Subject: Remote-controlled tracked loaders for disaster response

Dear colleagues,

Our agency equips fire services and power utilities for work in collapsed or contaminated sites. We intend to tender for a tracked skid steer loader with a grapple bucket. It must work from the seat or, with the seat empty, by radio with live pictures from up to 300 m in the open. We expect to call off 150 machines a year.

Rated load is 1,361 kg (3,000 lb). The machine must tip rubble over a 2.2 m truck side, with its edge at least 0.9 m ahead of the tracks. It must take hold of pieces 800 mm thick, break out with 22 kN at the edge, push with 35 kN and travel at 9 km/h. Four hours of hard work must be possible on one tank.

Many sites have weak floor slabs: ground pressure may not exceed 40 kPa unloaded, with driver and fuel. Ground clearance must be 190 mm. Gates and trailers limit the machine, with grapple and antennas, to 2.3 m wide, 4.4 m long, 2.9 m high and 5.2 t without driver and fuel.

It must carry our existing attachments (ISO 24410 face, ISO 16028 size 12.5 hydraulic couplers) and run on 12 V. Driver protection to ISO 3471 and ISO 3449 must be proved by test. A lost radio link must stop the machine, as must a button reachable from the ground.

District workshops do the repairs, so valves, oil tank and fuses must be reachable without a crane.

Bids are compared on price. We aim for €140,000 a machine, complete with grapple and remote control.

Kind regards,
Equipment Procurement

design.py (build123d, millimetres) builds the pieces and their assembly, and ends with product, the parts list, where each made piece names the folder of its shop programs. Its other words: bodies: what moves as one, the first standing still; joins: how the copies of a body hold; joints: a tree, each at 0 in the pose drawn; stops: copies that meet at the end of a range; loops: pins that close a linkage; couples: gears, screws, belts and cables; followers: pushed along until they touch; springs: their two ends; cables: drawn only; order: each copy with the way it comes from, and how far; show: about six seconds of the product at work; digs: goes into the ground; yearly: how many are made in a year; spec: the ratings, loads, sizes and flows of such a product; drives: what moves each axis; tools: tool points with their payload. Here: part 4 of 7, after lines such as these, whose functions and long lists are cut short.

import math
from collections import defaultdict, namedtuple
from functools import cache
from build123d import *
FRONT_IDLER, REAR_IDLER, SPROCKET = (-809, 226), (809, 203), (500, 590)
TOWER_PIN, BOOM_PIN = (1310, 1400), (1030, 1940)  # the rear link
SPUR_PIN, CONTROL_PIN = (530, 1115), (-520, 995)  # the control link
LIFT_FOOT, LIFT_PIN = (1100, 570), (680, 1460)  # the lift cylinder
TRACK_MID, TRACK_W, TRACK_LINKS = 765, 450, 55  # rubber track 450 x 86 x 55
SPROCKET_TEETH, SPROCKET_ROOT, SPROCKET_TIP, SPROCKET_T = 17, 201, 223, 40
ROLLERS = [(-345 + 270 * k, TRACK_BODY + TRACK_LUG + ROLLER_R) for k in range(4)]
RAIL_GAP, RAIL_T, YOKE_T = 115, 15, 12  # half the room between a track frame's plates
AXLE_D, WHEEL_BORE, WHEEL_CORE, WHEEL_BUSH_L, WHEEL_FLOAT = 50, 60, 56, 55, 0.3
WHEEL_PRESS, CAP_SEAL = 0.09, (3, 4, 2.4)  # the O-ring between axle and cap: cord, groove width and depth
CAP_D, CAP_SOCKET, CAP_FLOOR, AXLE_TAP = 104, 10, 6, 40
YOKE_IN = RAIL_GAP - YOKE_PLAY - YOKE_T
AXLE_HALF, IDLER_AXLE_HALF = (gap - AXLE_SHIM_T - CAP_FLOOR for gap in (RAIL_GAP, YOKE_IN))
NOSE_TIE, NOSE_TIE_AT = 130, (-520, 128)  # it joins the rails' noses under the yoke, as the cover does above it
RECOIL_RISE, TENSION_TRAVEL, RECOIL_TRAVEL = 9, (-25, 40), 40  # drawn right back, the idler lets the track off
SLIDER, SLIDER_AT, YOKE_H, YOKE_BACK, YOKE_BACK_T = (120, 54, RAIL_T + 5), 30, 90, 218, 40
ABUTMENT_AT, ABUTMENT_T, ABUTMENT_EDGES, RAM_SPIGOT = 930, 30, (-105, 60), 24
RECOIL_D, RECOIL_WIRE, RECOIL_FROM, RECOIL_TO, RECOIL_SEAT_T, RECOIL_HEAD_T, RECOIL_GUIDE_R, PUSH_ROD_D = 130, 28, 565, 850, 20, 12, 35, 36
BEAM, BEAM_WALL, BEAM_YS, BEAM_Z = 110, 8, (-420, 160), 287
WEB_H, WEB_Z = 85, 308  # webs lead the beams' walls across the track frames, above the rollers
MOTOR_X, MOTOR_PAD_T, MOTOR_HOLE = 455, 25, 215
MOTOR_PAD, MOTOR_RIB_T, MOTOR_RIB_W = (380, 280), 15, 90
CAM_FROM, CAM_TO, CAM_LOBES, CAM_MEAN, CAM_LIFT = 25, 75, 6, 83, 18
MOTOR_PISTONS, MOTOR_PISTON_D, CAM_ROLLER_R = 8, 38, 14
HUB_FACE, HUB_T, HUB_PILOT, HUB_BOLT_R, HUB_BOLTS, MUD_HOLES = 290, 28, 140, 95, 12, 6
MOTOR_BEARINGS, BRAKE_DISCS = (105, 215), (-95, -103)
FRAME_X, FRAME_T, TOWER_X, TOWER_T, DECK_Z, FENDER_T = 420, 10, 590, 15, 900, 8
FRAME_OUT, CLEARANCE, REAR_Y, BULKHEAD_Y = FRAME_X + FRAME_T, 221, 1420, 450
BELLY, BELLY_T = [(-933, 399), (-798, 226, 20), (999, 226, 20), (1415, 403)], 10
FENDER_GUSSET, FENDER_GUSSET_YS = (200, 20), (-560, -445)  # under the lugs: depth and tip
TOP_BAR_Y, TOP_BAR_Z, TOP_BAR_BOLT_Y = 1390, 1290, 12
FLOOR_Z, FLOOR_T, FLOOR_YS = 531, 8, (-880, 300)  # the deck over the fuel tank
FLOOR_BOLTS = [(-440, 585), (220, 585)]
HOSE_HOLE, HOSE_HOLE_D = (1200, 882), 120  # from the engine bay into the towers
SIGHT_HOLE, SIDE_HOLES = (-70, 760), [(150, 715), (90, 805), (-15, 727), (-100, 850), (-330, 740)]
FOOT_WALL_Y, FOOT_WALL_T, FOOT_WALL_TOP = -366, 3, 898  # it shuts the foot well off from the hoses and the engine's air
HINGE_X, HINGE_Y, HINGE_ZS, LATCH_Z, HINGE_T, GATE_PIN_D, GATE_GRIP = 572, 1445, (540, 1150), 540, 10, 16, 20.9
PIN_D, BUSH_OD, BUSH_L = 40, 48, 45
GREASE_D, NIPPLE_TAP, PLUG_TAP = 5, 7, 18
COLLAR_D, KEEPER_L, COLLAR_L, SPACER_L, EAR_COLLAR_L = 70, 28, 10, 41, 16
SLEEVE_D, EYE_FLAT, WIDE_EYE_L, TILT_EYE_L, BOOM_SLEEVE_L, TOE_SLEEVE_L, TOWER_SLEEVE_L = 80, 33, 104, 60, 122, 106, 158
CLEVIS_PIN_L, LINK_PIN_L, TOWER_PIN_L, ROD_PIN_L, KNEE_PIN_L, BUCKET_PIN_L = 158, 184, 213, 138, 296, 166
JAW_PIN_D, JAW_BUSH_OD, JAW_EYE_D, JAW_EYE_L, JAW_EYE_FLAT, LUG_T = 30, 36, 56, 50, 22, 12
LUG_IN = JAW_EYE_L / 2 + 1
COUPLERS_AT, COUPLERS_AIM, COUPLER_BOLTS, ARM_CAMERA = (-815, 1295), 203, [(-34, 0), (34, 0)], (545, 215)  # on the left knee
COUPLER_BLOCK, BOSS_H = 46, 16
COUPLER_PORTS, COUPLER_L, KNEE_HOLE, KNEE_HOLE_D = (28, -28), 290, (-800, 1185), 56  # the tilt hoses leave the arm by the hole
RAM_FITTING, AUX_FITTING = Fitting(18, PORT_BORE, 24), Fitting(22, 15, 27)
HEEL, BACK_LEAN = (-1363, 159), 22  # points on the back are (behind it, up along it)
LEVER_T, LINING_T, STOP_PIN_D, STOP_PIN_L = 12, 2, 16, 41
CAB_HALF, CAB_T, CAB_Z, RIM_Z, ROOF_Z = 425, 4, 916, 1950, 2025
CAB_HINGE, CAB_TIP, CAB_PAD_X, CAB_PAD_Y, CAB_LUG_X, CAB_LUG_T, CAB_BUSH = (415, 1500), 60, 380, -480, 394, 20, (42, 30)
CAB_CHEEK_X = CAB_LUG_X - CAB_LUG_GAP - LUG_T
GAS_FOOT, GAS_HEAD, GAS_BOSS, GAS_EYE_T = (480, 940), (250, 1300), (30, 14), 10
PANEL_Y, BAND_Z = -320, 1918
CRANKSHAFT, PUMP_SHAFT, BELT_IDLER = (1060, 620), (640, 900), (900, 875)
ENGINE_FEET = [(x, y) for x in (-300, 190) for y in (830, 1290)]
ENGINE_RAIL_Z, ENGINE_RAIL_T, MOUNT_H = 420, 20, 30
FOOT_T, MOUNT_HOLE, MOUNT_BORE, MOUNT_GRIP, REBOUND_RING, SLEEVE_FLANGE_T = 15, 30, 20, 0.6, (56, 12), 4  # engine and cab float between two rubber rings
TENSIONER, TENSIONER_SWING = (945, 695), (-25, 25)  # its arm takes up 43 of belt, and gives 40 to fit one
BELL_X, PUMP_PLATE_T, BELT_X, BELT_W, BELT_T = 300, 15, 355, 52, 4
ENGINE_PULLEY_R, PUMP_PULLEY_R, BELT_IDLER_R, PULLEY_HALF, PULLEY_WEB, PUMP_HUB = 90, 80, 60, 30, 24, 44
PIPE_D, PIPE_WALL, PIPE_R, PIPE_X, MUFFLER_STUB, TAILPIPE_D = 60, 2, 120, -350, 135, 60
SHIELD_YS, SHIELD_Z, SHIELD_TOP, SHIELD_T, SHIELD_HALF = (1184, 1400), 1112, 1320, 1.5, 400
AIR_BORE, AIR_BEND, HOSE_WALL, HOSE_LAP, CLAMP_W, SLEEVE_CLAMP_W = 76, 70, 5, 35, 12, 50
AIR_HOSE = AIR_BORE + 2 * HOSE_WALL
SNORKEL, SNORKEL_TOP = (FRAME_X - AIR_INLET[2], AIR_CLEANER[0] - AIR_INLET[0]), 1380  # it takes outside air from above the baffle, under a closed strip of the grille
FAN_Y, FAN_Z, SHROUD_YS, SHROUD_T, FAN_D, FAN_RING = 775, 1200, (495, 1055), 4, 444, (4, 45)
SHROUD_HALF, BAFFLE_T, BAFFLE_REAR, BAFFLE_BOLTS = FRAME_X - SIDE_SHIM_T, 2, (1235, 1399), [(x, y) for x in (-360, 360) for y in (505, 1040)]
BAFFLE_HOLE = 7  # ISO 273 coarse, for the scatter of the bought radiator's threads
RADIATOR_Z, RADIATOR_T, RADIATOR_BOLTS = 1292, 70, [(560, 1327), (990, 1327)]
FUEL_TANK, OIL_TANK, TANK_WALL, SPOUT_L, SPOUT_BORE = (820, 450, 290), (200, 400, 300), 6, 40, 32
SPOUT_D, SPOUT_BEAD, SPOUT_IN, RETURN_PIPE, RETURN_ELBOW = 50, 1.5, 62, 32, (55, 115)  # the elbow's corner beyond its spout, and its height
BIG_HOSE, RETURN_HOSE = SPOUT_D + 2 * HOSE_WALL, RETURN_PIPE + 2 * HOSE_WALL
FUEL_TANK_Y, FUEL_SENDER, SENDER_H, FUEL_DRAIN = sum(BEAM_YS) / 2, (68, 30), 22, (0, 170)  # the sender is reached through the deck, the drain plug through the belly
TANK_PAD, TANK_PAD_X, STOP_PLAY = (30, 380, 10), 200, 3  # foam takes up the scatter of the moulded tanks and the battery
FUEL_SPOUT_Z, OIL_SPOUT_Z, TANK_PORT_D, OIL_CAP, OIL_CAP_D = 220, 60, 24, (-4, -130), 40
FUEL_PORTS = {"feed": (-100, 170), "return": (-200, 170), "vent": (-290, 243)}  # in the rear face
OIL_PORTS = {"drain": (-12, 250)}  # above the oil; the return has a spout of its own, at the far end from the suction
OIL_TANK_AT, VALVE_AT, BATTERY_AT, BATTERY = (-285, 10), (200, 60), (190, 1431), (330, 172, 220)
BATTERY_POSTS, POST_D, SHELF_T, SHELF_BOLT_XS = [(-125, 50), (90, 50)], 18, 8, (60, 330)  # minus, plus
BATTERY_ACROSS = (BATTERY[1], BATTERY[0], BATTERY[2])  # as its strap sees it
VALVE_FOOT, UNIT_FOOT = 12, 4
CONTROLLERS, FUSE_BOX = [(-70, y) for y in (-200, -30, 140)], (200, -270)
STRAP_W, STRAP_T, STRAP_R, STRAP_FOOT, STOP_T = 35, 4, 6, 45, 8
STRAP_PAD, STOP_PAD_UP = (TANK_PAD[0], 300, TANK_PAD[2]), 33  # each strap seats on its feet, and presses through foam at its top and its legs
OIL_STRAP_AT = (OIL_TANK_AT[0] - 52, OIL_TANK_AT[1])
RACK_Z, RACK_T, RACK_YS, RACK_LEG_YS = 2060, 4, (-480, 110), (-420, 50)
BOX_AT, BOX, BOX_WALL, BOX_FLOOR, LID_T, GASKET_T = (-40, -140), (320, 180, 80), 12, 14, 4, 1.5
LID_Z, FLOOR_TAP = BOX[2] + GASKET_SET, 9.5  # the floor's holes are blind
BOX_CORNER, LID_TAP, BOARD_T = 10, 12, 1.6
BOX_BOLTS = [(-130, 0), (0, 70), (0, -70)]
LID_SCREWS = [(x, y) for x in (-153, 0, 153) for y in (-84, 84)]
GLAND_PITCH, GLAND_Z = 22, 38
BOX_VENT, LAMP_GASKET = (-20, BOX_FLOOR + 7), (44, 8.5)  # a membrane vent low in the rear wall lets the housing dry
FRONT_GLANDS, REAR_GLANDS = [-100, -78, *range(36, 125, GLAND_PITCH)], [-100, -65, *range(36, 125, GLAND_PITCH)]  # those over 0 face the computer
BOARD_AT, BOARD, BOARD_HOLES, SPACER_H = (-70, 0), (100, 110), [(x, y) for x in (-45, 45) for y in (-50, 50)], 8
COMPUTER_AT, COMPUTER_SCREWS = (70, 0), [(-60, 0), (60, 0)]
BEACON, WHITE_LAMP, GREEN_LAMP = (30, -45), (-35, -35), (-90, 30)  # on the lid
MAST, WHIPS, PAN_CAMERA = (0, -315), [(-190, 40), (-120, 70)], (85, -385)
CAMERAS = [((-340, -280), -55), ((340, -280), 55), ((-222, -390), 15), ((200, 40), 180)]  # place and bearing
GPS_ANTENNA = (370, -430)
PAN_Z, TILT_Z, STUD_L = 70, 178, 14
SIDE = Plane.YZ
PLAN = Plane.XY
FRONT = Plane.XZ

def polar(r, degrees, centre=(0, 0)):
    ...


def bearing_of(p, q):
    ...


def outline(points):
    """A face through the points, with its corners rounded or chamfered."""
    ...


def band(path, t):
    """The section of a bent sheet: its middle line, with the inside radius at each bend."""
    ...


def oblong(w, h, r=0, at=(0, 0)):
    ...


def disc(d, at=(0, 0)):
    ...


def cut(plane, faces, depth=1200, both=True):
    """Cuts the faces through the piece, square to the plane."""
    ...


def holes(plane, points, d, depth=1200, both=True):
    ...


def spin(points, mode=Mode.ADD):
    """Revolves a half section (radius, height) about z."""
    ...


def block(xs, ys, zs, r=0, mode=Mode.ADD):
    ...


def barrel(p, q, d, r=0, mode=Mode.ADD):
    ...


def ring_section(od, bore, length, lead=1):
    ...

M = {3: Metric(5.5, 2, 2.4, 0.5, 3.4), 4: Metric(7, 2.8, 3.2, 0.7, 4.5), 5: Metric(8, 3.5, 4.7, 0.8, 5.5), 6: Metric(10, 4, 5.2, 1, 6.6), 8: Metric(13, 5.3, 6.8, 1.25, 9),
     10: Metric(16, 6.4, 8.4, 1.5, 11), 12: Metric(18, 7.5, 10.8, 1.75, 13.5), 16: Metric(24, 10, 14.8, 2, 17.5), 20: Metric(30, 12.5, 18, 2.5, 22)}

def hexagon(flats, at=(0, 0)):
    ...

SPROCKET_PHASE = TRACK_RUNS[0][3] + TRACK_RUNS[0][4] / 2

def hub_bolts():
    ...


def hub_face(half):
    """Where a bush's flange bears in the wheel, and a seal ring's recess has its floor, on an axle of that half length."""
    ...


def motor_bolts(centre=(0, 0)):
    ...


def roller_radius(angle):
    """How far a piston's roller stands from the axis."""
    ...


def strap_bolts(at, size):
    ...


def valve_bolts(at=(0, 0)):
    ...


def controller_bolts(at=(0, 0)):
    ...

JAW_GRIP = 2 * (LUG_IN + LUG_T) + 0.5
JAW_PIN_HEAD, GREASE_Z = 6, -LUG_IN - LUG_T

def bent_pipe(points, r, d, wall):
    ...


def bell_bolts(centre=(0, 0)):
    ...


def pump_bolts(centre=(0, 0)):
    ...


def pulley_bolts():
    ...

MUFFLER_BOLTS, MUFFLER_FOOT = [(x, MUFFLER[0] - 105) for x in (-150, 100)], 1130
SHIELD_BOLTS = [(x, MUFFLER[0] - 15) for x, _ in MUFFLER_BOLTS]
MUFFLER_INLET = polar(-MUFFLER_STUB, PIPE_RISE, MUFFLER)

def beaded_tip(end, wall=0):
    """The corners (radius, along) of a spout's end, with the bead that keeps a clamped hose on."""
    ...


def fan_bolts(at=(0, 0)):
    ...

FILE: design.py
@cache
def make_fan_shroud():
    t, r, (front, rear) = SHROUD_T, 6, SHROUD_YS
    x, z, flat = SHROUD_HALF - t / 2, FAN_Z - t / 2, SHROUD_HALF - t - r
    opening = disc(FAN_D, (0, FAN_Y)) - disc(150, (0, FAN_Y)) - oblong(600, 30, 0, (0, FAN_Y)) - oblong(30, 600, 0, (0, FAN_Y))
    with BuildPart() as shroud:
        extrude(FRONT.offset(-rear + t + r + 2) * band([(-x, RADIATOR_Z + 60), (-x, z, r), (x, z, r), (x, RADIATOR_Z + 60)], t), rear - front - 2 * (t + r + 2))
        extrude(SIDE * band([(front + t / 2, RADIATOR_Z), (front + t / 2, z, r), (rear - t / 2, z, r), (rear - t / 2, RADIATOR_Z)], t), flat - 2, both=True)
        cut(PLAN.offset(z), opening.faces(), 10)
        holes(PLAN.offset(z), fan_bolts((0, FAN_Y)), M[8].hole, 10)
        holes(SIDE, RADIATOR_BOLTS, M[10].hole)
    return shroud.part


@cache
def make_fan_ring():
    with BuildPart() as ring:
        spin(ring_section(FAN_D + 2 * FAN_RING[0], FAN_D, FAN_RING[1], 0))
    return ring.part


COOLER_HOSE_XS, COOLER_HOSE_Y = (200, -250), 475


@cache
def make_air_baffle():
    """It seals the radiator's top to the bulkhead, the sides and the grille, so that the fan draws only outside air."""
    z, (rear, top) = RADIATOR_Z + RADIATOR_T + BAFFLE_T / 2, BAFFLE_REAR
    with BuildPart() as baffle:
        extrude(SIDE * band([(BULKHEAD_Y + 8, z), (rear, z, 3), (rear, top)], BAFFLE_T), FRAME_X - 2, both=True)
        cut(PLAN.offset(z), [oblong(802, 504, 5, (0, 768)), *(oblong(36, 62, 17, (x, COOLER_HOSE_Y - 13)) for x in COOLER_HOSE_XS)], 5)
        holes(PLAN.offset(z), [SNORKEL], AIR_HOSE + 1, 5)
        holes(PLAN.offset(z), BAFFLE_BOLTS, BAFFLE_HOLE, 5)
    return baffle.part


@cache
def make_heat_shield():
    (front, rear), z = SHIELD_YS, SHIELD_Z - SHIELD_T / 2
    with BuildPart() as shield:  # between the muffler and the air cleaner, the oil filter and the coolant hoses
        extrude(SIDE * band([(front, SHIELD_TOP), (front, z, 3), (rear, z)], SHIELD_T), SHIELD_HALF, both=True)
        cut(FRONT.offset(-front), [oblong(56, 12, 2, (x, MUFFLER_FOOT + 3)) for x, _ in MUFFLER_BOLTS], 5)
        cut(FRONT.offset(-front), [oblong(PIPE_D + 10, PIPE_D + 30, PIPE_D / 2, (PIPE_X, MUFFLER_INLET[1] + 10))], 5)
        holes(PLAN, SHIELD_BOLTS, M[6].hole)
    return shield.part


@cache
def make_fan_motor():
    with BuildPart() as motor:
        spin([(0, 0), (65, 0), (65, 48, 5), (10.05, 48), (10.05, 20), (0, 20)])
        holes(PLAN, fan_bolts(), 8, 16, both=False)
    return motor.part


@cache
def make_fan():
    with BuildPart() as fan:
        spin([(0, 20.1), (10, 20.1), (10, 52), (70, 52), (70, 20), (78, 20), (78, 75, 8), (0, 75)])
        for k in range(7):
            blade = Plane((0, 0, 32), x_dir=(*polar(1, 360 * k / 7), 0), z_dir=(*polar(0.45, 360 * k / 7 + 90), 1))
            extrude(blade * outline([(71, -22), (212, -55, 20), (212, 55, 20), (71, 22)]), 2, both=True)
    return fan.part


def cooler_bolts():
    return [(s * 370, 700) for s in (-1, 1)]


@cache
def make_radiator():
    x, (front, rear) = SHROUD_HALF - SHROUD_T, SHROUD_YS
    with BuildPart() as radiator:
        block((-x, x), (front, rear), (0, RADIATOR_T))
        cut(PLAN.offset(RADIATOR_T - 6), [oblong(660, 14, 0, (0, front + 30 + 25 * k)) for k in range(21)], 10, both=False)
        barrel((-370, 980, RADIATOR_T), (-370, 980, RADIATOR_T + 22), 55, 5)
        for s in (-1, 1):
            holes(SIDE.offset(s * x), [(y, z - RADIATOR_Z) for y, z in RADIATOR_BOLTS], 10, 22)
        holes(PLAN.offset(RADIATOR_T), cooler_bolts(), 8, 20)
        holes(PLAN.offset(RADIATOR_T), BAFFLE_BOLTS, 6, 14)
    return radiator.part


@cache
def make_oil_cooler():
    with BuildPart() as cooler:
        block((-340, 340), (520, 900), (0, 40), 4)
        block((-390, 390), (670, 730), (0, 6))
        cut(PLAN.offset(35), [oblong(600, 14, 0, (0, 548 + 25 * k)) for k in range(14)], 10, both=False)
        holes(PLAN, cooler_bolts(), M[8].hole)
    return cooler.part


def tank_neck(size):
    """Where a tank's spout leaves its rear face: fuel is filled in high up, oil is drawn off low down."""
    side, z = (-1, FUEL_SPOUT_Z) if size == FUEL_TANK else (1, OIL_SPOUT_Z)
    return (side * (size[0] / 2 - SPOUT_IN), size[1] / 2, z)


def spout_turns(size):
    """The oil tank has a second spout in its front face."""
    return [Pos(0, 0, tank_neck(size)[2]) * Rot(turn, 0, 0) for turn in ((0, 180) if size == OIL_TANK else (0,))]


def tank_form(size, wall):
    x, y, _ = tank_neck(size)
    with BuildPart() as form:
        block(*[(low + wall, low + length - wall) for low, length in zip((-size[0] / 2, -size[1] / 2, 0), size)], 30 - wall)
        spout = outline([(0, -20), (31, -20), (31, -wall), (SPOUT_D / 2 - wall, -wall, 4 + wall), *beaded_tip(SPOUT_L, wall)])
        for turn in spout_turns(size):
            revolve(turn * Pos(x, y, 0) * spout, Axis(tank_neck(size), (0, 1, 0)))
    return form.part


def tank(size, ports):
    x, y, _ = tank_neck(size)
    with BuildPart() as part:
        add(tank_form(size, 0))
        add(tank_form(size, TANK_WALL), mode=Mode.SUBTRACT)
        for turn in spout_turns(size):
            barrel(*((turn * Pos(x, y + out, 0)).position for out in (0, 50)), SPOUT_BORE, mode=Mode.SUBTRACT)
        holes(FRONT.offset(-y), ports.values(), TANK_PORT_D, 2 * TANK_WALL)
    return part.part


@cache
def make_fuel_tank():
    with BuildPart() as part:  # 83 litres up to its vent
        add(tank(FUEL_TANK, FUEL_PORTS))
        holes(PLAN.offset(FUEL_TANK[2]), [FUEL_SENDER], OIL_CAP_D, 2 * TANK_WALL)
        holes(PLAN, [FUEL_DRAIN], TANK_PORT_D, 2 * TANK_WALL)
    return part.part


@cache
def make_hose_end():
    with BuildPart() as hose:
        spin(ring_section(BIG_HOSE, SPOUT_D, HOSE_LAP, 0))
    return hose.part


@cache
def make_return_elbow():
    (reach, top), wide, narrow = RETURN_ELBOW, SPOUT_D / 2, RETURN_PIPE / 2
    bore = [(wide, reach), (narrow, top - HOSE_LAP), (narrow, top)]
    with BuildPart() as elbow:  # about its corner
        add(bent_pipe([(0, 0, reach), (0, 0, 0), (0, reach + HOSE_LAP, 0)], SPOUT_D, BIG_HOSE, HOSE_WALL))
        spin(bore + [(r + HOSE_WALL, z) for r, z in reversed(bore)])
    return elbow.part


@cache
def make_tank_pad():
    with BuildPart() as pad:
        extrude(oblong(*TANK_PAD[:2], 2), TANK_PAD[2])
    return pad.part


SIGHT_GLASS = (-OIL_TANK[0] / 2, SIGHT_HOLE[0] - OIL_TANK_AT[1], SIGHT_HOLE[1] - FLOOR_Z - FLOOR_T)


@cache
def make_oil_tank():
    with BuildPart() as part:  # 21 litres, 16 up to the sight glass
        add(tank(OIL_TANK, OIL_PORTS))
        holes(PLAN.offset(OIL_TANK[2]), [OIL_CAP], OIL_CAP_D, 2 * TANK_WALL)
        holes(SIDE.offset(SIGHT_GLASS[0]), [SIGHT_GLASS[1:]], TANK_PORT_D, 2 * TANK_WALL)
    return part.part


def bushing(d):
    """The part of a rubber bushing that seals in a tank's wall, with its barb inside; from the inner end outward."""
    return [(d / 2 - 1, -TANK_WALL - 7), (d / 2 + 1.5, -TANK_WALL - 0.5), (d / 2 + 0.5, -TANK_WALL - 0.5), (d / 2 + 0.5, 0)]


@cache
def make_tank_bushing():
    with BuildPart() as part:
        spin([(6.5, -TANK_WALL - 7), *bushing(TANK_PORT_D), (16, 0), (16, 4, -1), (8.5, 4), (8.5, 30, -1), (6.5, 30)])
    return part.part


@cache
def make_sight_glass():
    with BuildPart() as part:
        spin([(0, -2), (8, -2), (8, -TANK_WALL - 7), *bushing(TANK_PORT_D), (16, 0), (16, 4, -1), (0, 4)])
    return part.part


@cache
def make_drain_plug():
    with BuildPart() as plug:  # its screw swells the rubber in the tank's floor
        spin([(0, -TANK_WALL - 7), *bushing(TANK_PORT_D), (16, 0), (16, 3, -1), (0, 3)])
        extrude(hexagon(13), 8)
    return plug.part


@cache
def make_fuel_sender():
    foot = TANK_WALL + 8 - FUEL_TANK[2]
    with BuildPart() as sender:
        spin([(0, foot), (12, foot, -2), (12, -TANK_WALL - 7), *bushing(OIL_CAP_D), (25, 0), (25, 6, -1), (9, 6), (9, SENDER_H, -1), (0, SENDER_H)])
    return sender.part


@cache
def make_oil_cap():
    with BuildPart() as cap:
        spin([(15, -TANK_WALL - 7), *bushing(OIL_CAP_D), (25, 0), (25, 6), (28, 6), (28, 26, 5), (0, 26), (0, 18), (15, 18)])
    return cap.part


def strap(size):
    y, z, foot = size[1] / 2 + STOP_PLAY + STRAP_T / 2, size[2] + STRAP_PAD[2] + STRAP_T / 2, size[1] / 2 + STRAP_FOOT
    with BuildPart() as part:
        extrude(SIDE * band([(-foot, STRAP_T / 2), (-y, STRAP_T / 2, STRAP_R), (-y, z, STRAP_R), (y, z, STRAP_R), (y, STRAP_T / 2, STRAP_R), (foot, STRAP_T / 2)], STRAP_T), STRAP_W / 2, both=True)
        holes(PLAN, strap_bolts((0, 0), size), M[8].hole)
    return part.part


@cache
def make_strap_pad():
    with BuildPart() as pad:
        extrude(oblong(*STRAP_PAD[:2], 2), STRAP_PAD[2])
    return pad.part


@cache
def make_oil_tank_strap():
    return strap(OIL_TANK)


@cache
def make_battery_strap():
    return strap(BATTERY_ACROSS)


def battery_strap_bolts():
    return [(BATTERY_AT[0] + along, BATTERY_AT[1]) for _, along in strap_bolts((0, 0), BATTERY_ACROSS)]


@cache
def make_battery_shelf():
    """It lies on the rear engine rail, round one mount, and reaches into the hollow of the tailgate."""
    (x, y), half, (mount, rail) = BATTERY_AT, BATTERY[0] / 2 + STRAP_FOOT + 10, ENGINE_FEET[-1]
    rear = y + BATTERY[1] / 2 + STOP_PLAY + STOP_T + 2
    with BuildPart() as shelf:
        extrude(outline([(x - half, rail - 25, 10), (x + half, rail - 25, 10), (x + half, rear, 15), (x - half, rear, 15)]), SHELF_T)
        cut(PLAN, [oblong(80, 80, 15, (mount, rail))])
        holes(PLAN, [(u, rail) for u in SHELF_BOLT_XS], M[10].hole)
        holes(PLAN, battery_strap_bolts(), 8)
    return shelf.part


@cache
def make_end_stop():
    with BuildPart() as stop:
        extrude(SIDE * outline([(-45, 0), (45, 0), (30, 55, 8), (-30, 55, 8)]), STOP_T)
    return stop.part


@cache
def make_stop_pad():
    with BuildPart() as pad:
        extrude(SIDE * oblong(50, 40, 2, (0, STOP_PAD_UP)), STOP_PLAY)
    return pad.part


@cache
def make_battery():
    with BuildPart() as battery:  # group 31
        block((-BATTERY[0] / 2, BATTERY[0] / 2), (-BATTERY[1] / 2, BATTERY[1] / 2), (0, BATTERY[2]), 8)
        extrude([PLAN.offset(BATTERY[2]) * disc(POST_D, p) for p in BATTERY_POSTS], POST_D)
    return battery.part


@cache
def make_terminal_fuse():
    with BuildPart() as fuse:
        extrude(oblong(66, 28, 8, (18, 0)), POST_D - 1)
        block((24, 46), (-11, 11), (POST_D - 3, 38), 2)
        holes(PLAN, [(0, 0)], POST_D)
    return fuse.part


@cache
def make_control_valve():
    with BuildPart() as valve:
        block((-125, 125), (-100, 100), (0, VALVE_FOOT))
        block((-90, 90), (-70, 70), (10, 120), 6)
        for x in (-58, 0, 58):  # lift, tilt and auxiliary spools, each with its actuator and two ports
            barrel((x, -65, 70), (x, -190, 70), 52, 6)
            barrel((x, 65, 70), (x, 115, 70), 36, 4)
            extrude([PLAN.offset(120) * hexagon(27, (x, y)) for y in (-35, 35)], 18)
        holes(PLAN, valve_bolts(), M[8].hole)
    return valve.part


@cache
def make_controller():
    with BuildPart() as controller:
        block((-97, 97), (-65, 65), (0, UNIT_FOOT))
        block((-70, 70), (-65, 65), (0, 48), 5)
        block((-40, 40), (-20, 20), (40, 66), 3)
        holes(PLAN, controller_bolts(), M[8].hole)
    return controller.part


@cache
def make_fuse_box():
    with BuildPart() as box:
        block((-97, 97), (-55, 55), (0, UNIT_FOOT))
        block((-70, 70), (-55, 55), (0, 62), 4)
        block((-73, 73), (-58, 58), (55, 85), 6)
        holes(PLAN, controller_bolts(), M[8].hole)
    return box.part


@cache
def make_auxiliary_couplers():
    with BuildPart() as couplers:  # two flat-face couplers ISO 16028, size 12.5
        block((-45, 45), (-50, 50), (0, COUPLER_BLOCK), 5)
        for y in COUPLER_PORTS:
            barrel((40, y, 25), (150, y, 25), 36, 3)
            barrel((140, y, 25), (COUPLER_L, y, 25), 26, 3)
        holes(PLAN, COUPLER_BOLTS, M[8].hole)
        holes(PLAN, [(0, y) for y in COUPLER_PORTS], AUX_FITTING.thread, 15, both=False)
    return couplers.part


# ================================================================ remote-control kit
def box_bolts(at=(0, 0)):
    return [(at[0] + x, at[1] + y) for x, y in BOX_BOLTS]


def rack_fixings():
    return [MAST, *WHIPS, PAN_CAMERA, GPS_ANTENNA, *(at for at, _ in CAMERAS)]


@cache
def make_roof_rack():
    t, r, (front, rear) = RACK_T, 6, RACK_YS
    x, z, foot = CAB_HALF + t / 2, RACK_Z - t / 2, BAND_Z - 18
    with BuildPart() as rack:
        extrude(FRONT.offset(-rear + t + r + 2) * band([(-x, foot), (-x, z, r), (x, z, r), (x, foot)], t), rear - front - 2 * (t + r + 2))
        extrude(SIDE * band([(front + t / 2, ROOF_Z), (front + t / 2, z, r), (rear - t / 2, z, r), (rear - t / 2, ROOF_Z)], t), CAB_HALF - 36, both=True)
        a, b = RACK_LEG_YS  # the sides are cut away to four legs
        for s in (-1, 1):
            cut(SIDE.offset(s * x), [outline([(a + 22, foot - 1), (b - 22, foot - 1), (b - 22, ROOF_Z, 15), (a + 22, ROOF_Z, 15)]), outline([(front, foot - 1), (a - 22, foot - 1), (a - 22, ROOF_Z, 15), (front, ROOF_Z)]),
                                     outline([(b + 22, foot - 1), (rear, foot - 1), (rear, ROOF_Z), (b + 22, ROOF_Z, 15)])], 5)
        holes(SIDE, [(y, BAND_Z) for y in RACK_LEG_YS], M[8].hole)
        holes(PLAN.offset(z), rack_fixings(), M[8].hole, 5)
        holes(PLAN.offset(z), box_bolts(BOX_AT), M[6].hole, 5)
    return rack.part


def inside_box(at, points):
    return [(at[0] + x, at[1] + y) for x, y in points]


BOX_POCKET = (BOX[0] - 2 * BOX_WALL, BOX[1] - 2 * BOX_WALL, 14)


@cache
def make_kit_housing():
    with BuildPart() as housing:
        extrude(oblong(*BOX[:2], BOX_CORNER), BOX[2])
        cut(PLAN.offset(BOX_FLOOR), [oblong(*BOX_POCKET)], BOX[2], both=False)
        holes(PLAN.offset(BOX[2]), LID_SCREWS, 4, -LID_TAP, both=False)
        holes(PLAN, BOX_BOLTS, 6, FLOOR_TAP, both=False)
        holes(PLAN.offset(BOX_FLOOR), inside_box(BOARD_AT, BOARD_HOLES), 3, -FLOOR_TAP, both=False)
        holes(PLAN.offset(BOX_FLOOR), inside_box(COMPUTER_AT, COMPUTER_SCREWS), 4, -FLOOR_TAP, both=False)
        holes(FRONT, [(x, GLAND_Z) for x in FRONT_GLANDS], 12, BOX[1], both=False)
        holes(FRONT, [(x, GLAND_Z) for x in REAR_GLANDS] + [BOX_VENT], 12, -BOX[1], both=False)
    return housing.part


@cache
def make_lid_gasket():
    with BuildPart() as gasket:
        extrude(oblong(*BOX[:2], BOX_CORNER), GASKET_T)
        cut(PLAN, [oblong(*BOX_POCKET)])
        holes(PLAN, LID_SCREWS, M[4].hole)
    return gasket.part


@cache
def make_lamp_gasket():
    with BuildPart() as gasket:
        spin(ring_section(*LAMP_GASKET, GASKET_T, 0))
    return gasket.part


@cache
def make_vent_plug():
    with BuildPart() as plug:
        spin([(3, 4), (3, -10), (6, -10, -0.6), (6, 0), (8, 0), (8, 7, 2), (0, 7), (0, 4)])
        extrude(hexagon(17) - disc(6), 4)
    return plug.part


@cache
def make_kit_lid():
    with BuildPart() as lid:
        extrude(oblong(*BOX[:2], BOX_CORNER), LID_T)
        holes(PLAN, LID_SCREWS, M[4].hole)
        holes(PLAN, [BEACON, WHITE_LAMP, GREEN_LAMP], M[8].hole)
    return lid.part


@cache
def make_interface_board():
    with BuildPart() as board:
        extrude(oblong(*BOARD), BOARD_T)
        holes(PLAN, BOARD_HOLES, 3.2)
    return board.part


@cache
def make_board_spacer():
    with BuildPart() as spacer:
        spin(ring_section(6, 3.2, SPACER_H, 0))
    return spacer.part


@cache
def make_radio_computer():
    with BuildPart() as computer:
        extrude(oblong(130, 110, 10), 4)
        block((-54, 54), (-55, 55), (0, 42), 3)
        cut(PLAN.offset(36), [oblong(5, 130, 0, (x, 0)) for x in range(-40, 41, 10)], 10, both=False)
        holes(PLAN, COMPUTER_SCREWS, M[4].hole)
    return computer.part


@cache
def make_cable_gland():
    with BuildPart() as gland:
        spin([(0, -8), (6, -8), (6, 5.5), (8.4, 5.5), (8.4, 16), (6, 22), (0, 22)])
        extrude(hexagon(15), 3.5)
        holes(PLAN, [(0, 0)], 7)
    return gland.part


def standing(points):
    """A round unit on an M8 stud."""
    with BuildPart() as unit:
        spin([(0, -STUD_L), (4, -STUD_L, -0.6), (4, 0), *points])
    return unit.part


@cache
def make_mast_antenna():
    return standing([(32, 0), (32, 12, 3), (20, 14), (20, 50), (24, 55), (24, 470), (27, 470), (27, 505, 8), (0, 505)])


@cache
def make_whip_antenna():
    return standing([(22, 0), (22, 10, 3), (15, 12), (15, 90), (13, 95), (13, 490, 6), (0, 490)])


@cache
def make_amber_beacon():
    return standing([(42, 0), (42, 26, 3), (38, 28), (36, 108, 12), (0, 108)])


@cache
def make_status_lamp():
    return standing([(22, 0), (22, 40, 3), (24, 42), (22, 92, 18), (0, 92)])


@cache
def make_stop_button():
    return standing([(28, 0), (28, 24, 3), (12, 24), (12, 32), (22, 32), (22, 44, 9), (0, 44)])


@cache
def make_key_switch():
    with BuildPart() as switch:
        add(standing([(28, 0), (28, 24, 3), (10, 24), (10, 28), (0, 28)]))
        block((-1, 1), (-10, 10), (27, 46))
    return switch.part


@cache
def make_mode_switch():
    with BuildPart() as switch:
        add(standing([(28, 0), (28, 24, 3), (14, 24), (14, 30), (0, 30)]))
        block((-4, 4), (-16, 16), (27, 42), 2)
    return switch.part


@cache
def make_arming_button():
    return standing([(18, 0), (18, 24, 3), (11, 24), (11, 27, 2), (0, 27)])


@cache
def make_gps_antenna():
    return standing([(28, 0), (28, 10), (22, 30, 10), (0, 30)])


@cache
def make_camera():
    """A bullet camera with its sunshade on a ball mount; it looks along -y and down."""
    head, way = Vector(0, -25, 135), Vector(0, -0.94, -0.34)
    with BuildPart() as camera:
        add(standing([(26, 0), (26, 8, 2), (9, 18), (9, 40), (0, 40)]))
        for z in (45, 98):
            add(Solid.make_sphere(15, Plane((0, 0 if z < 50 else -20, z))))
        barrel((0, 0, 45), (0, -25, 120), 17)
        barrel(head - way * 50, head + way * 52, 54, 6)
        barrel(head + way * 44, head + way * 60, 36, mode=Mode.SUBTRACT)
        extrude(Plane(head - way * 40, x_dir=(1, 0, 0), z_dir=way) * band([(-31, 4), (-24, 26, 14), (24, 26, 14), (31, 4)], 3), 118)
    return camera.part


@cache
def make_pan_base():
    return standing([(58, 0), (58, PAN_Z, 3), (20, PAN_Z), (20, PAN_Z - 20), (0, PAN_Z - 20)])


@cache
def make_pan_yoke():
    with BuildPart() as yoke:
        spin([(0, PAN_Z - 19.9), (19.95, PAN_Z - 19.9), (19.95, PAN_Z + 0.1), (56, PAN_Z + 0.1), (56, 115, 8), (0, 115)])
        for s in (-1, 1):
            extrude(SIDE.offset(s * 52 - 7) * outline([(-26, 100), (26, 100), (26, TILT_Z + 26, 25), (-26, TILT_Z + 26, 25)]), 14)
        holes(SIDE, [(0, TILT_Z)], 20.1)
    return yoke.part


@cache
def make_camera_head():
    with BuildPart() as head:
        Sphere(58)
        block((-44.8, 44.8), (-50, 60), (-60, 60), mode=Mode.INTERSECT)
        barrel((-58, 0, 0), (58, 0, 0), 20)
        barrel((0, -44, 0), (0, -60, 0), 48, mode=Mode.SUBTRACT)
    return head.part


# ================================================================ where each copy sits, what holds it, and when it goes in
X, Y, Z = Vector(1, 0, 0), Vector(0, 1, 0), Vector(0, 0, 1)
SIDES = {-1: "right", 1: "left"}
PLACES, BODIES, JOINS, JOINTS, LOOPS, COUPLES, STOPS, DRIVES, FOLLOWERS, SPRINGS = defaultdict(list), defaultdict(list, frame=[]), [], [], [], [], [], [], [], []
HERE, BACK = Location(), Pos(0, *HEEL) * Rot(BACK_LEAN, 0, 0)
BEHIND, UP_BACK = Vector(0, *polar(1, BACK_LEAN)), Vector(0, *polar(1, 90 + BACK_LEAN))
RECOIL_WAY = Vector(0, *polar(1, RECOIL_RISE))


def xyz(v):
    return [round(c, 4) for c in Vector(v)]


def at(point, way=Z, x_dir=None):
    """Puts a piece's origin on the point, with its z along the way."""
    way = Vector(way)
    return Plane(Vector(point), x_dir=x_dir or (Y * way.X if abs(way.X) > 0.99 else X), z_dir=way).location


def beside(s, x, t):
    """Puts a plate of thickness t on that side, from x outward."""
    return Pos(x if s > 0 else -x - t, 0, 0)


def across(s, x, p, angle=None):
    """Puts a round piece on a crosswise axis, with its z outward from x, and its x at that angle in the side view."""
    return at((s * x, *p), s * X, None if angle is None else Vector(0, *polar(1, angle)))


def spot(place, *point):
    return (place * Pos(*point)).position


def heading(place, way=Z):
    return spot(place, *way) - place.position


def idler_line(s):
    """The middle of a front idler, with y along its slide."""
    return Pos(s * TRACK_MID, *FRONT_IDLER) * Rot(RECOIL_RISE, 0, 0)


class Bench:
    """A sub-assembly, step by step."""

    def __init__(self, name, body="frame"):
        self.name, self.body, self.steps = name, body, []

    def copy(self, piece, place, body=None):
        PLACES[piece].append(place)
        BODIES[body or self.body].append(f"{piece}-{len(PLACES[piece])}")
        return BODIES[body or self.body][-1]

    def step(self, copies, way=None, travel=300, **words):
        moves = {"path": [xyz(w) for w in way]} if isinstance(way, list) else {"from": xyz(way), "travel": travel} if way else {}
        self.steps.append({"put": copies, **moves, **words})

    def put(self, piece, place=HERE, way=None, travel=300, body=None, **words):
        name = self.copy(piece, place, body)
        for join in ("weld", "press", "glue", "clamp", "snap"):
            JOINS.extend([name, other, join] for other in words.pop(join, ()))
        self.step([name], way, travel, **words)
        return name

    def bolts(self, d, length, points, way, kind="Bolt", body=None, then=()):
        """Bolts whose heads bear at the points and face that way; then: the rest of their way out. From M8 they are class 10.9; all go in with thread locker."""
        self.step([self.copy(f"{kind} M{d}x{length}", at(p, way), body) for p in points], [Vector(way) * (length + 10), *then])

    def nuts(self, d, points, way, then=(), body=None):
        self.step([self.copy(f"Nut M{d}", at(p, way), body) for p in points], [Vector(way) * 2 * d, *then])

    def take(self, other, way=None, travel=300, **words):
        self.steps.append({"group": other.name, "steps": other.steps})
        self.step(["@" + other.name], way, travel, **words)


def hinge(name, on, moves, point, axis=X, **words):
    JOINTS.append({"name": name, "type": "hinge", "on": on, "moves": moves, "at": xyz(point), "axis": xyz(axis), **words})


def slide(name, on, moves, point, axis, travel, **words):
    JOINTS.append({"name": name, "type": "slide", "on": on, "moves": moves, "at": xyz(point), "axis": xyz(axis), "range": list(travel), **words})


def loop(a, b, point, axis=X, **words):
    LOOPS.append({"between": [a, b], "at": xyz(point), "axis": xyz(axis), **words})


def keeper(bench, s, x, p, onto, way=1):
    """A collar for a pin's cross bolt, which stands upright."""
    return bench.put("Keeper collar", at((s * x, *p), s * way * X, Z), s * way * X, 60, weld=onto)


def pin(bench, piece, s, x, p, length, body, way=1):
    """A pin through the keeper collar at x, and its cross bolt."""
    out = s * way * X
    end = Vector(s * x, *p) + out * KEEPER_L
    bench.put(piece, at(end, out, Z), out, length + 10, body)
    bench.bolts(10, 70, [end - out * KEEPER_L / 2 + Z * COLLAR_D / 2], Z, body=body)


def friction_pivot(bench, point, out):
    """The screw and the springs that press a lever onto its lining, which lies on the point."""
    bench.put("Disc spring stack", at(point + out * (LINING_T + LEVER_T), out), out, 60)
    bench.put("Pivot screw", at(point, out), out, 60)


def side_shim(s, p, way, then):
    """A shim inside the frame's side, pushed onto its bolt from that way."""
    loader.put("Side shim", at((s * FRAME_X, *p), -s * X, way.cross(-s * X)), [way * 60, *then])


def top_mount(bench, piece, point, then):
    """The upper ring and the sleeve of a rubber mount; the point is on top of the foot. Returns the sleeve, and where its bolt's head bears."""
    top = Vector(point) + Z * REBOUND_RING[1]
    ring = bench.put("Rebound ring", at(top, -Z), [Z * 30, *then])
    return bench.put(piece, Pos(top), [Z * 65, *then], press=[ring]), top + Z * SLEEVE_FLANGE_T


def lined_strap(piece, place, size):
    """A strap with its foam stuck under its top and inside its legs."""
    lined = Bench(piece.lower())
    bar_copy = lined.put(piece, place)
    lined.put("Strap pad", place * Pos(0, 0, size[2]), -Z, 20, glue=[bar_copy])
    for s in SIDES:
        leg = place * Rot(0, 0, 90) * beside(s, size[1] / 2, STOP_PLAY)
        lined.put("Stop pad", leg * Pos(0, STOP_PAD_UP, size[2] / 2) * Rot(90, 0, 0), -s * heading(leg, X), 20, glue=[bar_copy])
    return lined


def hose_clamp(bench, hose, d, mouth, way, screw):
    """A worm-drive clamp near the mouth of a hose that runs that way; screw: the side that its screw is on."""
    bench.put(f"Hose clamp {d}", at(Vector(mouth) + way * (CLAMP_W / 2 + 3), way, screw), in_place="opened", clamp=[hose])


def hose_end(bench, onto, tip, way, screw):
    """The end of a big hose, pushed over the bead of a spout that points that way, and clamped behind it."""
    mouth = Vector(tip) - way * HOSE_LAP
    hose_clamp(bench, bench.put("Hose end", at(mouth, way), way, 50, press=[onto]), BIG_HOSE, mouth, way, screw)


def greased(centre, bearing):
    """Puts a sleeve crosswise, with its nipple at that angle in the side view."""
    return at(centre, X, Vector(0, *polar(1, bearing - 90)))


def bushes(bench, owner, place, length, closer="Grease nipple"):
    """Presses a bush into each end of a sleeve, or one into the middle of a short one, and screws in its nipple or plug."""
    for way, offset in ((X, 0),) if length < 2 * BUSH_L else ((X, (length - BUSH_L) / 2), (-X, (BUSH_L - length) / 2)):
        bench.put("Pivot bush", place * Pos(0, 0, offset), way, length, press=[owner])
    bench.put(closer, at(spot(place, 0, SLEEVE_D / 2, 0), heading(place, Y)), heading(place, Y), 60)


def jaw_pin(bench, x, p, out, body):
    head = Vector(x, *p) + out * (LUG_IN + LUG_T)
    name = bench.put("Jaw pin", at(head, out), out, 90, body)
    bench.put("Circlip", at(head - out * (JAW_GRIP + 0.05), -out), -out, 15, body, snap=[name])
    bench.put("Grease nipple", at(head + out * JAW_PIN_HEAD, out), out, 20, body)


# ---------------------------------------------------------------- the welded frame
loader = Bench("loader")
belly = loader.put("Belly")
frame_side, fenders, tower_wall = {}, {}, {}
for s in SIDES:
    frame_side[s] = loader.put("Frame side", beside(s, FRAME_X, FRAME_T), s * X, weld=[belly])
both_sides = list(frame_side.values())
beams = [loader.put("Cross beam", Pos(0, y, BEAM_Z), X, 1300, weld=both_sides) for y in BEAM_YS]
for y in sorted({y for _, y in ENGINE_FEET}):
    loader.put("Engine rail", Pos(0, y, ENGINE_RAIL_Z), Z, 1200, weld=both_sides)
loader.put("Nose", HERE, Z, 600, weld=both_sides)
bulkhead = loader.put("Bulkhead", HERE, Z, 800, weld=both_sides)
loader.put("Top bar", Pos(0, TOP_BAR_Y, TOP_BAR_Z), Y, weld=both_sides)
for s in SIDES:
    out = s * X
    pad = loader.put("Motor pad", across(s, FRAME_OUT, SPROCKET), out, weld=[frame_side[s]])
    fenders[s] = fender = loader.put("Fender", Pos(0, 0, DECK_Z - FENDER_T / 2) * Rot(0, 90 - 90 * s, 0), out, 400, weld=[frame_side[s]])
    lugs = [loader.put("Control lug", beside(s, x, LUG_T), Z, 150, weld=[fender]) for x in (TOWER_X - CLEVIS_PIN_L + KEEPER_L, TOWER_X - LUG_T)]
    keeper(loader, s, TOWER_X, CONTROL_PIN, lugs[1:])
    for y in FENDER_GUSSET_YS:
        loader.put("Fender gusset", Pos(s * FRAME_OUT, y, DECK_Z - FENDER_T) * Rot(0, 0, 90 - 90 * s), out, weld=[frame_side[s], fender])
    loader.put("Cab boss", at((s * CAB_PAD_X, CAB_PAD_Y, DECK_Z - FENDER_T), -Z), -Z, 60, weld=[fender])
    loader.put("Cab hinge cheek", beside(s, CAB_CHEEK_X, LUG_T), -Y, 100, weld=[bulkhead])
    loader.put("Gas spring boss", across(s, CAB_HALF, GAS_FOOT), out, 30, weld=[frame_side[s]])
    loader.put("Spacer collar", across(s, FRAME_OUT + SPACER_L / 2, LIFT_FOOT), out, weld=[frame_side[s]])
    tower_wall[s] = loader.put("Tower wall", beside(s, FRAME_OUT, TOWER_X - FRAME_OUT), out, weld=[frame_side[s]])
    for piece, way, upper in (("Front motor rib", -1, [fender]), ("Rear motor rib", 1, [])):
        loader.put(piece, Pos(s * FRAME_OUT, SPROCKET[0] + way * (MOTOR_PAD[0] + MOTOR_RIB_T) / 2, 0) * Rot(0, 0, 90 - 90 * s), out, weld=[frame_side[s], pad, *upper])
    tower = Bench(f"{SIDES[s]} tower")
    plate = tower.put("Tower plate", beside(s, TOWER_X, TOWER_T))
    tower.put("Pin collar", across(s, TOWER_X - COLLAR_L / 2, LIFT_FOOT), -out, 60, weld=[plate])
    for p in (TOWER_PIN, LIFT_FOOT):
        keeper(tower, s, TOWER_X + TOWER_T, p, [plate])
    loader.take(tower, out)
    JOINS += [[plate, tower_wall[s], "weld"], [plate, fender, "weld"]]
    for z in (HINGE_ZS if s < 0 else (LATCH_Z,)):
        loader.put("Tower hinge lug", Pos(s * HINGE_X, HINGE_Y, z - HINGE_T), Y, 60, weld=[tower_wall[s]])

    rails = Bench(f"{SIDES[s]} track frame")
    inner = rails.put("Track rail", beside(s, TRACK_MID - RAIL_GAP - RAIL_T, RAIL_T))
    inside = [rails.put("Rail cover", Pos(s * TRACK_MID, 0, 0), out, weld=[inner]), rails.put("Abutment", idler_line(s) * Pos(0, ABUTMENT_AT, 0), out, weld=[inner])]
    for way in SIDES:
        y = BEAM_YS[0] + way * (BEAM - BEAM_WALL) / 2
        inside.append(rails.put("Pierced web", Pos(spot(idler_line(s), 0, (y - FRONT_IDLER[0]) / RECOIL_WAY.Y, 0)), out, weld=[inner]))
    inside.append(rails.put("Rail web", Pos(s * TRACK_MID, BEAM_YS[1] + (BEAM - BEAM_WALL) / 2, WEB_Z), out, weld=[inner]))
    inside.append(rails.put("Nose tie", Pos(s * TRACK_MID, *NOSE_TIE_AT), out, weld=[inner]))
    rails.put("Track rail", beside(s, TRACK_MID + RAIL_GAP, RAIL_T), out, weld=inside)
    loader.take(rails, out)
    JOINS += [[inner, beam, "weld"] for beam in beams]

# ---------------------------------------------------------------- wheels, motors and sprockets
def wheel(s, piece, name, p, axle="Wheel axle", half=AXLE_HALF, on="frame"):
    """A wheel with its bushes and face seals, on its axle between two caps."""
    bench, centre = Bench(name, name), Vector(s * TRACK_MID, *p)
    shell = bench.put(piece, at(centre, X))
    for way in (X, -X):
        bench.put("Wheel bush", at(centre + way * hub_face(half), way), way, 100, press=[shell])
        bench.put("Face seal ring", at(centre + way * hub_face(half), way), way, 40, press=[shell])
    bench.put(axle, at(centre, s * X), X, 240, on)
    bench.put("Screw plug", at(centre + s * X * (half - AXLE_TAP - PLUG_TAP + 10), s * X), s * X, 70, on)
    for side, word in SIDES.items():
        end, place = Bench(f"{name} {word} cap", on), at(centre + side * X * (half - CAP_SOCKET), side * X)
        cap = end.put("Axle cap", place)
        end.put(f"O-ring {AXLE_D - 1}x{CAP_SEAL[0]}", place * Pos(0, 0, CAP_SOCKET / 2), in_place="opened")
        end.put("Face seal ring", place * Rot(180, 0, 0), -side * X, 20, press=[cap])
        bench.take(end, side * X, 40)
    hinge(name, on, name, centre)
    return bench, shell, centre


def front_idler(s, hand):
    """The idler in its sliding yoke, which a grease ram pushes forward through a recoil spring; returns its joint and its copy."""
    line, yoke_body, adjuster_body = idler_line(s), f"{hand} yoke", f"{hand} adjuster"
    axis = at(line.position, RECOIL_WAY)
    seat = axis * Pos(0, 0, RECOIL_FROM)
    ram, adjuster = loader.copy("Adjuster ram", axis), loader.copy("Track adjuster", axis, adjuster_body)
    spring, head = loader.copy("Recoil spring", seat, adjuster_body), loader.copy("Recoil head", seat, yoke_body)
    loader.step([ram, adjuster, spring, head], [-RECOIL_WAY * 15, -Z * 450])
    bench, shell, centre = wheel(s, "Front idler", f"{hand} front idler", FRONT_IDLER, "Idler axle", IDLER_AXLE_HALF, yoke_body)
    yoke = Bench(yoke_body, yoke_body)
    back = yoke.put("Yoke back", line * Pos(0, YOKE_BACK - YOKE_BACK_T / 2, 0))
    yoke.put("Push rod", axis, RECOIL_WAY, 40, weld=[back])
    for way in SIDES:
        yoke.put("Yoke arm", line * beside(way, YOKE_IN, YOKE_T), way * X, 40, weld=[back])
    bench.take(yoke, RECOIL_WAY)
    for way in SIDES:
        bench.put("Axle shim", at(centre + way * X * YOKE_IN, -way * X), Z, 250, yoke_body)
    loader.take(bench, -RECOIL_WAY, 700)
    for way, word in SIDES.items():
        cheek, face = Bench(f"{hand} idler {word} cheek", yoke_body), YOKE_IN + YOKE_T + SLIDER[2]
        plate = cheek.put("Idler cheek", Pos(centre.X, 0, 0) * beside(way, face, RAIL_T))
        cheek.put("Idler slider", line * beside(way, YOKE_IN + YOKE_T, SLIDER[2]), -way * X, 30, weld=[plate])
        loader.take(cheek, way * X, 40)
        loader.bolts(20, 75, [centre + way * X * (face + RAIL_T)], way * X, body=yoke_body)
    slide(f"{hand} track tension", "frame", adjuster_body, spot(axis, 0, 0, RECOIL_TO), RECOIL_WAY, TENSION_TRAVEL, holds_by=[ram, adjuster])
    slide(f"{hand} recoil", adjuster_body, yoke_body, seat.position, RECOIL_WAY, (0, RECOIL_TRAVEL))
    SPRINGS.append({"copy": spring, "from": [yoke_body, xyz(seat.position)], "to": [adjuster_body, xyz(spot(axis, 0, 0, RECOIL_TO))]})
    STOPS.extend({"joint": f"{hand} track tension", "at": limit, "between": [adjuster, ram]} for limit in TENSION_TRAVEL)
    STOPS.extend({"joint": f"{hand} recoil", "at": limit, "between": [head, adjuster]} for limit in (0, RECOIL_TRAVEL))
    return bench.name, shell


def track_motor(s, name):
    """The motor's parts, from the brake to the hub; returns the cam ring and the shaft."""
    place, parts = across(s, MOTOR_X, SPROCKET), []

    def part(piece, z=0, body=None, turn=HERE):
        parts.append(loader.copy("Motor " + piece, place * Pos(0, 0, z) * turn, body))
        return parts[-1]

    cam, shaft = part("cam ring"), part("shaft", body=name, turn=place.inverse() * across(s, MOTOR_X, SPROCKET, SPROCKET_PHASE))
    for piece in ("bearing housing", "rear housing", "brake housing", "brake piston", "brake spring"):
        part(piece)
    part("distributor", -40)
    part("face seal", 246)
    part("piston block", body=name)
    for z in BRAKE_DISCS:
        part("brake disc", z + 0.1, name)
        part("fixed disc", z - 4)
    for z, turn in ((MOTOR_BEARINGS[0] + 30, Rot(180, 0, 0)), (MOTOR_BEARINGS[1], HERE)):
        part("bearing cup", z, turn=turn)
        part("bearing cone", z, name, turn)
    for k in range(MOTOR_PISTONS):
        angle, piston = 360 * k / MOTOR_PISTONS, f"{name} piston {k + 1}"
        r, turn = roller_radius(angle), Rot(0, 0, angle)
        copy = part("piston", 50, piston, turn * Pos(r, 0, 0))
        slide(piston, name, piston, spot(place * turn, r, 0, 50), heading(place * turn, X), (CAM_MEAN - CAM_LIFT / 2 - r - 0.5, CAM_MEAN + CAM_LIFT / 2 - r + 0.5))
        FOLLOWERS.append({"joint": piston, "between": [copy, cam], "toward": 1})
    loader.step(parts, s * X, 250)
    loader.bolts(16, 45, [spot(place, *p, CAM_FROM) for p in motor_bolts()], s * X)
    return cam, shaft


# Tanks and the deck go in from the rear, before the motors stand in the way
DECK_TOP = FLOOR_Z + FLOOR_T
FUEL_PLACE, OIL_PLACE = Pos(0, FUEL_TANK_Y, CLEARANCE + BELLY_T), Pos(*OIL_TANK_AT, DECK_TOP)
for s in SIDES:
    loader.put("Tank pad", FUEL_PLACE * Pos(s * FUEL_TANK[0] / 2, 0, FUEL_TANK[2] / 2) * Rot(0, 90 * s, 0), -s * X, 20, glue=[frame_side[s]])
for way, beam in zip(SIDES, beams):
    loader.put("Tank pad", at((0, FUEL_TANK_Y + way * FUEL_TANK[1] / 2, BEAM_Z), way * Y, Z), -way * Y, 20, glue=[beam])
fuel_tank = loader.put("Fuel tank", FUEL_PLACE, [Z * 230, Y * 1900])
for x, z in FUEL_PORTS.values():
    loader.put("Tank bushing", at(spot(FUEL_PLACE, x, FUEL_TANK[1] / 2, z), Y), Y, 60, press=[fuel_tank])
loader.put("Drain plug", at(spot(FUEL_PLACE, *FUEL_DRAIN, 0), -Z), -Z, 60, press=[fuel_tank])
fuel_tip = spot(FUEL_PLACE, *tank_neck(FUEL_TANK)) + Y * SPOUT_L
hose_end(loader, fuel_tank, fuel_tip, Y, -Z)
deck = Bench("deck")
tray = deck.put("Deck")
foot_wall = deck.put("Foot wall", Pos(0, FOOT_WALL_Y, 0), Z, weld=[tray])
for s in SIDES:
    stop = deck.put("End stop", OIL_PLACE * beside(s, OIL_TANK[0] / 2 + STOP_PLAY, STOP_T), Z, weld=[tray])
    deck.put("Stop pad", OIL_PLACE * beside(s, OIL_TANK[0] / 2, STOP_PLAY), -s * X, 20, glue=[stop])
for s in SIDES:
    deck.put("Tank pad", FUEL_PLACE * Pos(s * TANK_PAD_X, 0, FUEL_TANK[2]), -Z, 20, glue=[tray])
oil_tank = deck.put("Oil tank", OIL_PLACE, Z)
for x, z in OIL_PORTS.values():
    deck.put("Tank bushing", at(spot(OIL_PLACE, x, OIL_TANK[1] / 2, z), Y), Y, 60, press=[oil_tank])
suction_tip, return_tip = (spot(OIL_PLACE, *tank_neck(OIL_TANK)) + Y * out for out in (SPOUT_L, -OIL_TANK[1] - SPOUT_L))
hose_end(deck, oil_tank, suction_tip, Y, Z)
elbow_place = Pos(return_tip - Y * RETURN_ELBOW[0])
elbow, elbow_top = deck.put("Return elbow", elbow_place, [-Y * 40, Z * 400], press=[oil_tank]), spot(elbow_place, 0, 0, RETURN_ELBOW[1])
hose_clamp(deck, elbow, BIG_HOSE, return_tip + Y * HOSE_LAP, -Y, Z)
deck.put(f"Hose clamp {RETURN_HOSE}", Pos(elbow_top - Z * CLAMP_W), Z, 40, clamp=[elbow])
deck.put("Oil cap", OIL_PLACE * Pos(*OIL_CAP, OIL_TANK[2]), Z, 60, press=[oil_tank])
deck.put("Sight glass", at(spot(OIL_PLACE, *SIGHT_GLASS), -X), -X, 60, press=[oil_tank])
deck.take(lined_strap("Oil tank strap", Pos(*OIL_STRAP_AT, DECK_TOP), OIL_TANK), Z, 350)
deck.bolts(8, 12, [(*p, DECK_TOP + STRAP_T) for p in strap_bolts(OIL_STRAP_AT, OIL_TANK)], Z, then=[Z * 320])
deck.put("Control valve", Pos(*VALVE_AT, DECK_TOP), Z)
deck.bolts(8, 20, [(*p, DECK_TOP + VALVE_FOOT) for p in valve_bolts(VALVE_AT)], Z)
for p in CONTROLLERS:
    deck.put("Controller", Pos(*p, DECK_TOP), Z)
deck.put("Fuse box", Pos(*FUSE_BOX, DECK_TOP), Z)
deck.bolts(8, 12, [(*p, DECK_TOP + UNIT_FOOT) for c in (*CONTROLLERS, FUSE_BOX) for p in controller_bolts(c)], Z)
loader.take(deck, Y, 2400)
loader.put("Fuel sender", FUEL_PLACE * Pos(*FUEL_SENDER, FUEL_TANK[2]), Z, 700, press=[fuel_tank])
loader.put("Foot wall seal", Pos(0, FOOT_WALL_Y, FOOT_WALL_TOP), Z, 40, glue=[foot_wall])
for s in SIDES:
    for p in FLOOR_BOLTS:
        side_shim(s, p, Z, [Z * 100 + Y * math.copysign(60, p[0]), -s * X * 120, Z * 400])
    loader.bolts(8, 20, [(s * FRAME_OUT, *p) for p in FLOOR_BOLTS], s * X)
    loader.put("Tower grommet", across(s, FRAME_X, HOSE_HOLE), -s * X, 60)

for s, hand in SIDES.items():
    out, drive, wheels = s * X, f"{hand} track", [front_idler(s, hand)]
    for piece, name, p in [("Track roller", f"{hand} roller {k + 1}", p) for k, p in enumerate(ROLLERS)] + [("Rear idler", f"{hand} rear idler", REAR_IDLER)]:
        bench, shell, centre = wheel(s, piece, name, p)
        loader.take(bench, -Z if p in ROLLERS else Y, 320)
        loader.step([loader.copy("Axle shim", at(centre + way * X * RAIL_GAP, -way * X)) for way in SIDES], -Z, 200)
        wheels.append((name, shell))
    for way in SIDES:
        loader.bolts(20, 50, [(s * TRACK_MID + way * (RAIL_GAP + RAIL_T), *p) for p in (*ROLLERS, REAR_IDLER)], way * X)
    cam, shaft = track_motor(s, drive)
    hub = across(s, MOTOR_X + HUB_FACE, SPROCKET, SPROCKET_PHASE)
    sprocket = loader.put("Sprocket", hub, out, 200, drive)
    loader.bolts(16, 60, [spot(hub, *p, SPROCKET_T) for p in hub_bolts()], out, body=drive)
    hinge(drive, "frame", drive, (s * TRACK_MID, *SPROCKET))
    DRIVES.append({"joint": drive, "by": [cam, shaft], "rated": 4300, "peak": 5000, "speed": 720, "brake": True})
    track = loader.put("Track", Pos(s * TRACK_MID, 0, 0), in_place="wound")
    COUPLES += [{"follows": name, "drive": drive, "between": [shell, sprocket], "belt": track} for name, shell in wheels]

# ---------------------------------------------------------------- engine, belt and pumps as one module
power = Bench("power module")
engine, flywheel = power.copy("Engine", Pos(0, *CRANKSHAFT)), power.copy("Flywheel", across(1, 0, CRANKSHAFT), "crankshaft")
power.step([engine, flywheel])
PLATE_X, PULLEY_X = BELL_X + PUMP_PLATE_T, BELT_X - PULLEY_HALF
power.put("Pump plate", Pos(BELL_X, 0, 0), X, 100)
power.bolts(12, 35, [(PLATE_X, *p) for p in bell_bolts(CRANKSHAFT)], X)
power.step([power.copy("Drive pump", Pos(0, *PUMP_SHAFT)), power.copy("Pump shaft", across(1, 0, PUMP_SHAFT), "pump shaft")], -X, 80)
power.bolts(12, 35, [(PLATE_X, *p) for p in pump_bolts(PUMP_SHAFT)], X)
power.put("Gear pump", Pos(0, *PUMP_SHAFT), -X, 100)
power.bolts(12, 35, [(-140, *p) for p in pump_bolts(PUMP_SHAFT)], -X)
driver = power.put("Engine pulley", across(1, PULLEY_X, CRANKSHAFT), X, 100, "crankshaft")
power.bolts(10, 45, [spot(across(1, PULLEY_X, CRANKSHAFT), *p, PULLEY_WEB) for p in pulley_bolts()], X, body="crankshaft")
driven = power.put("Pump pulley", across(1, PULLEY_X, PUMP_SHAFT), X, 100, "pump shaft")
power.put("Pulley washer", across(1, PULLEY_X + PUMP_HUB, PUMP_SHAFT), X, 60, "pump shaft")
power.bolts(10, 25, [(PULLEY_X + PUMP_HUB + 4, *PUMP_SHAFT)], X, body="pump shaft")
tensioner = [power.copy("Tensioner base", across(1, PLATE_X, TENSIONER)), power.copy("Tensioner arm", across(1, PLATE_X, TENSIONER, bearing_of(TENSIONER, BELT_IDLER)), "belt tensioner")]
idler = power.copy("Idler pulley", across(1, PLATE_X + 12.2, BELT_IDLER), "belt idler")
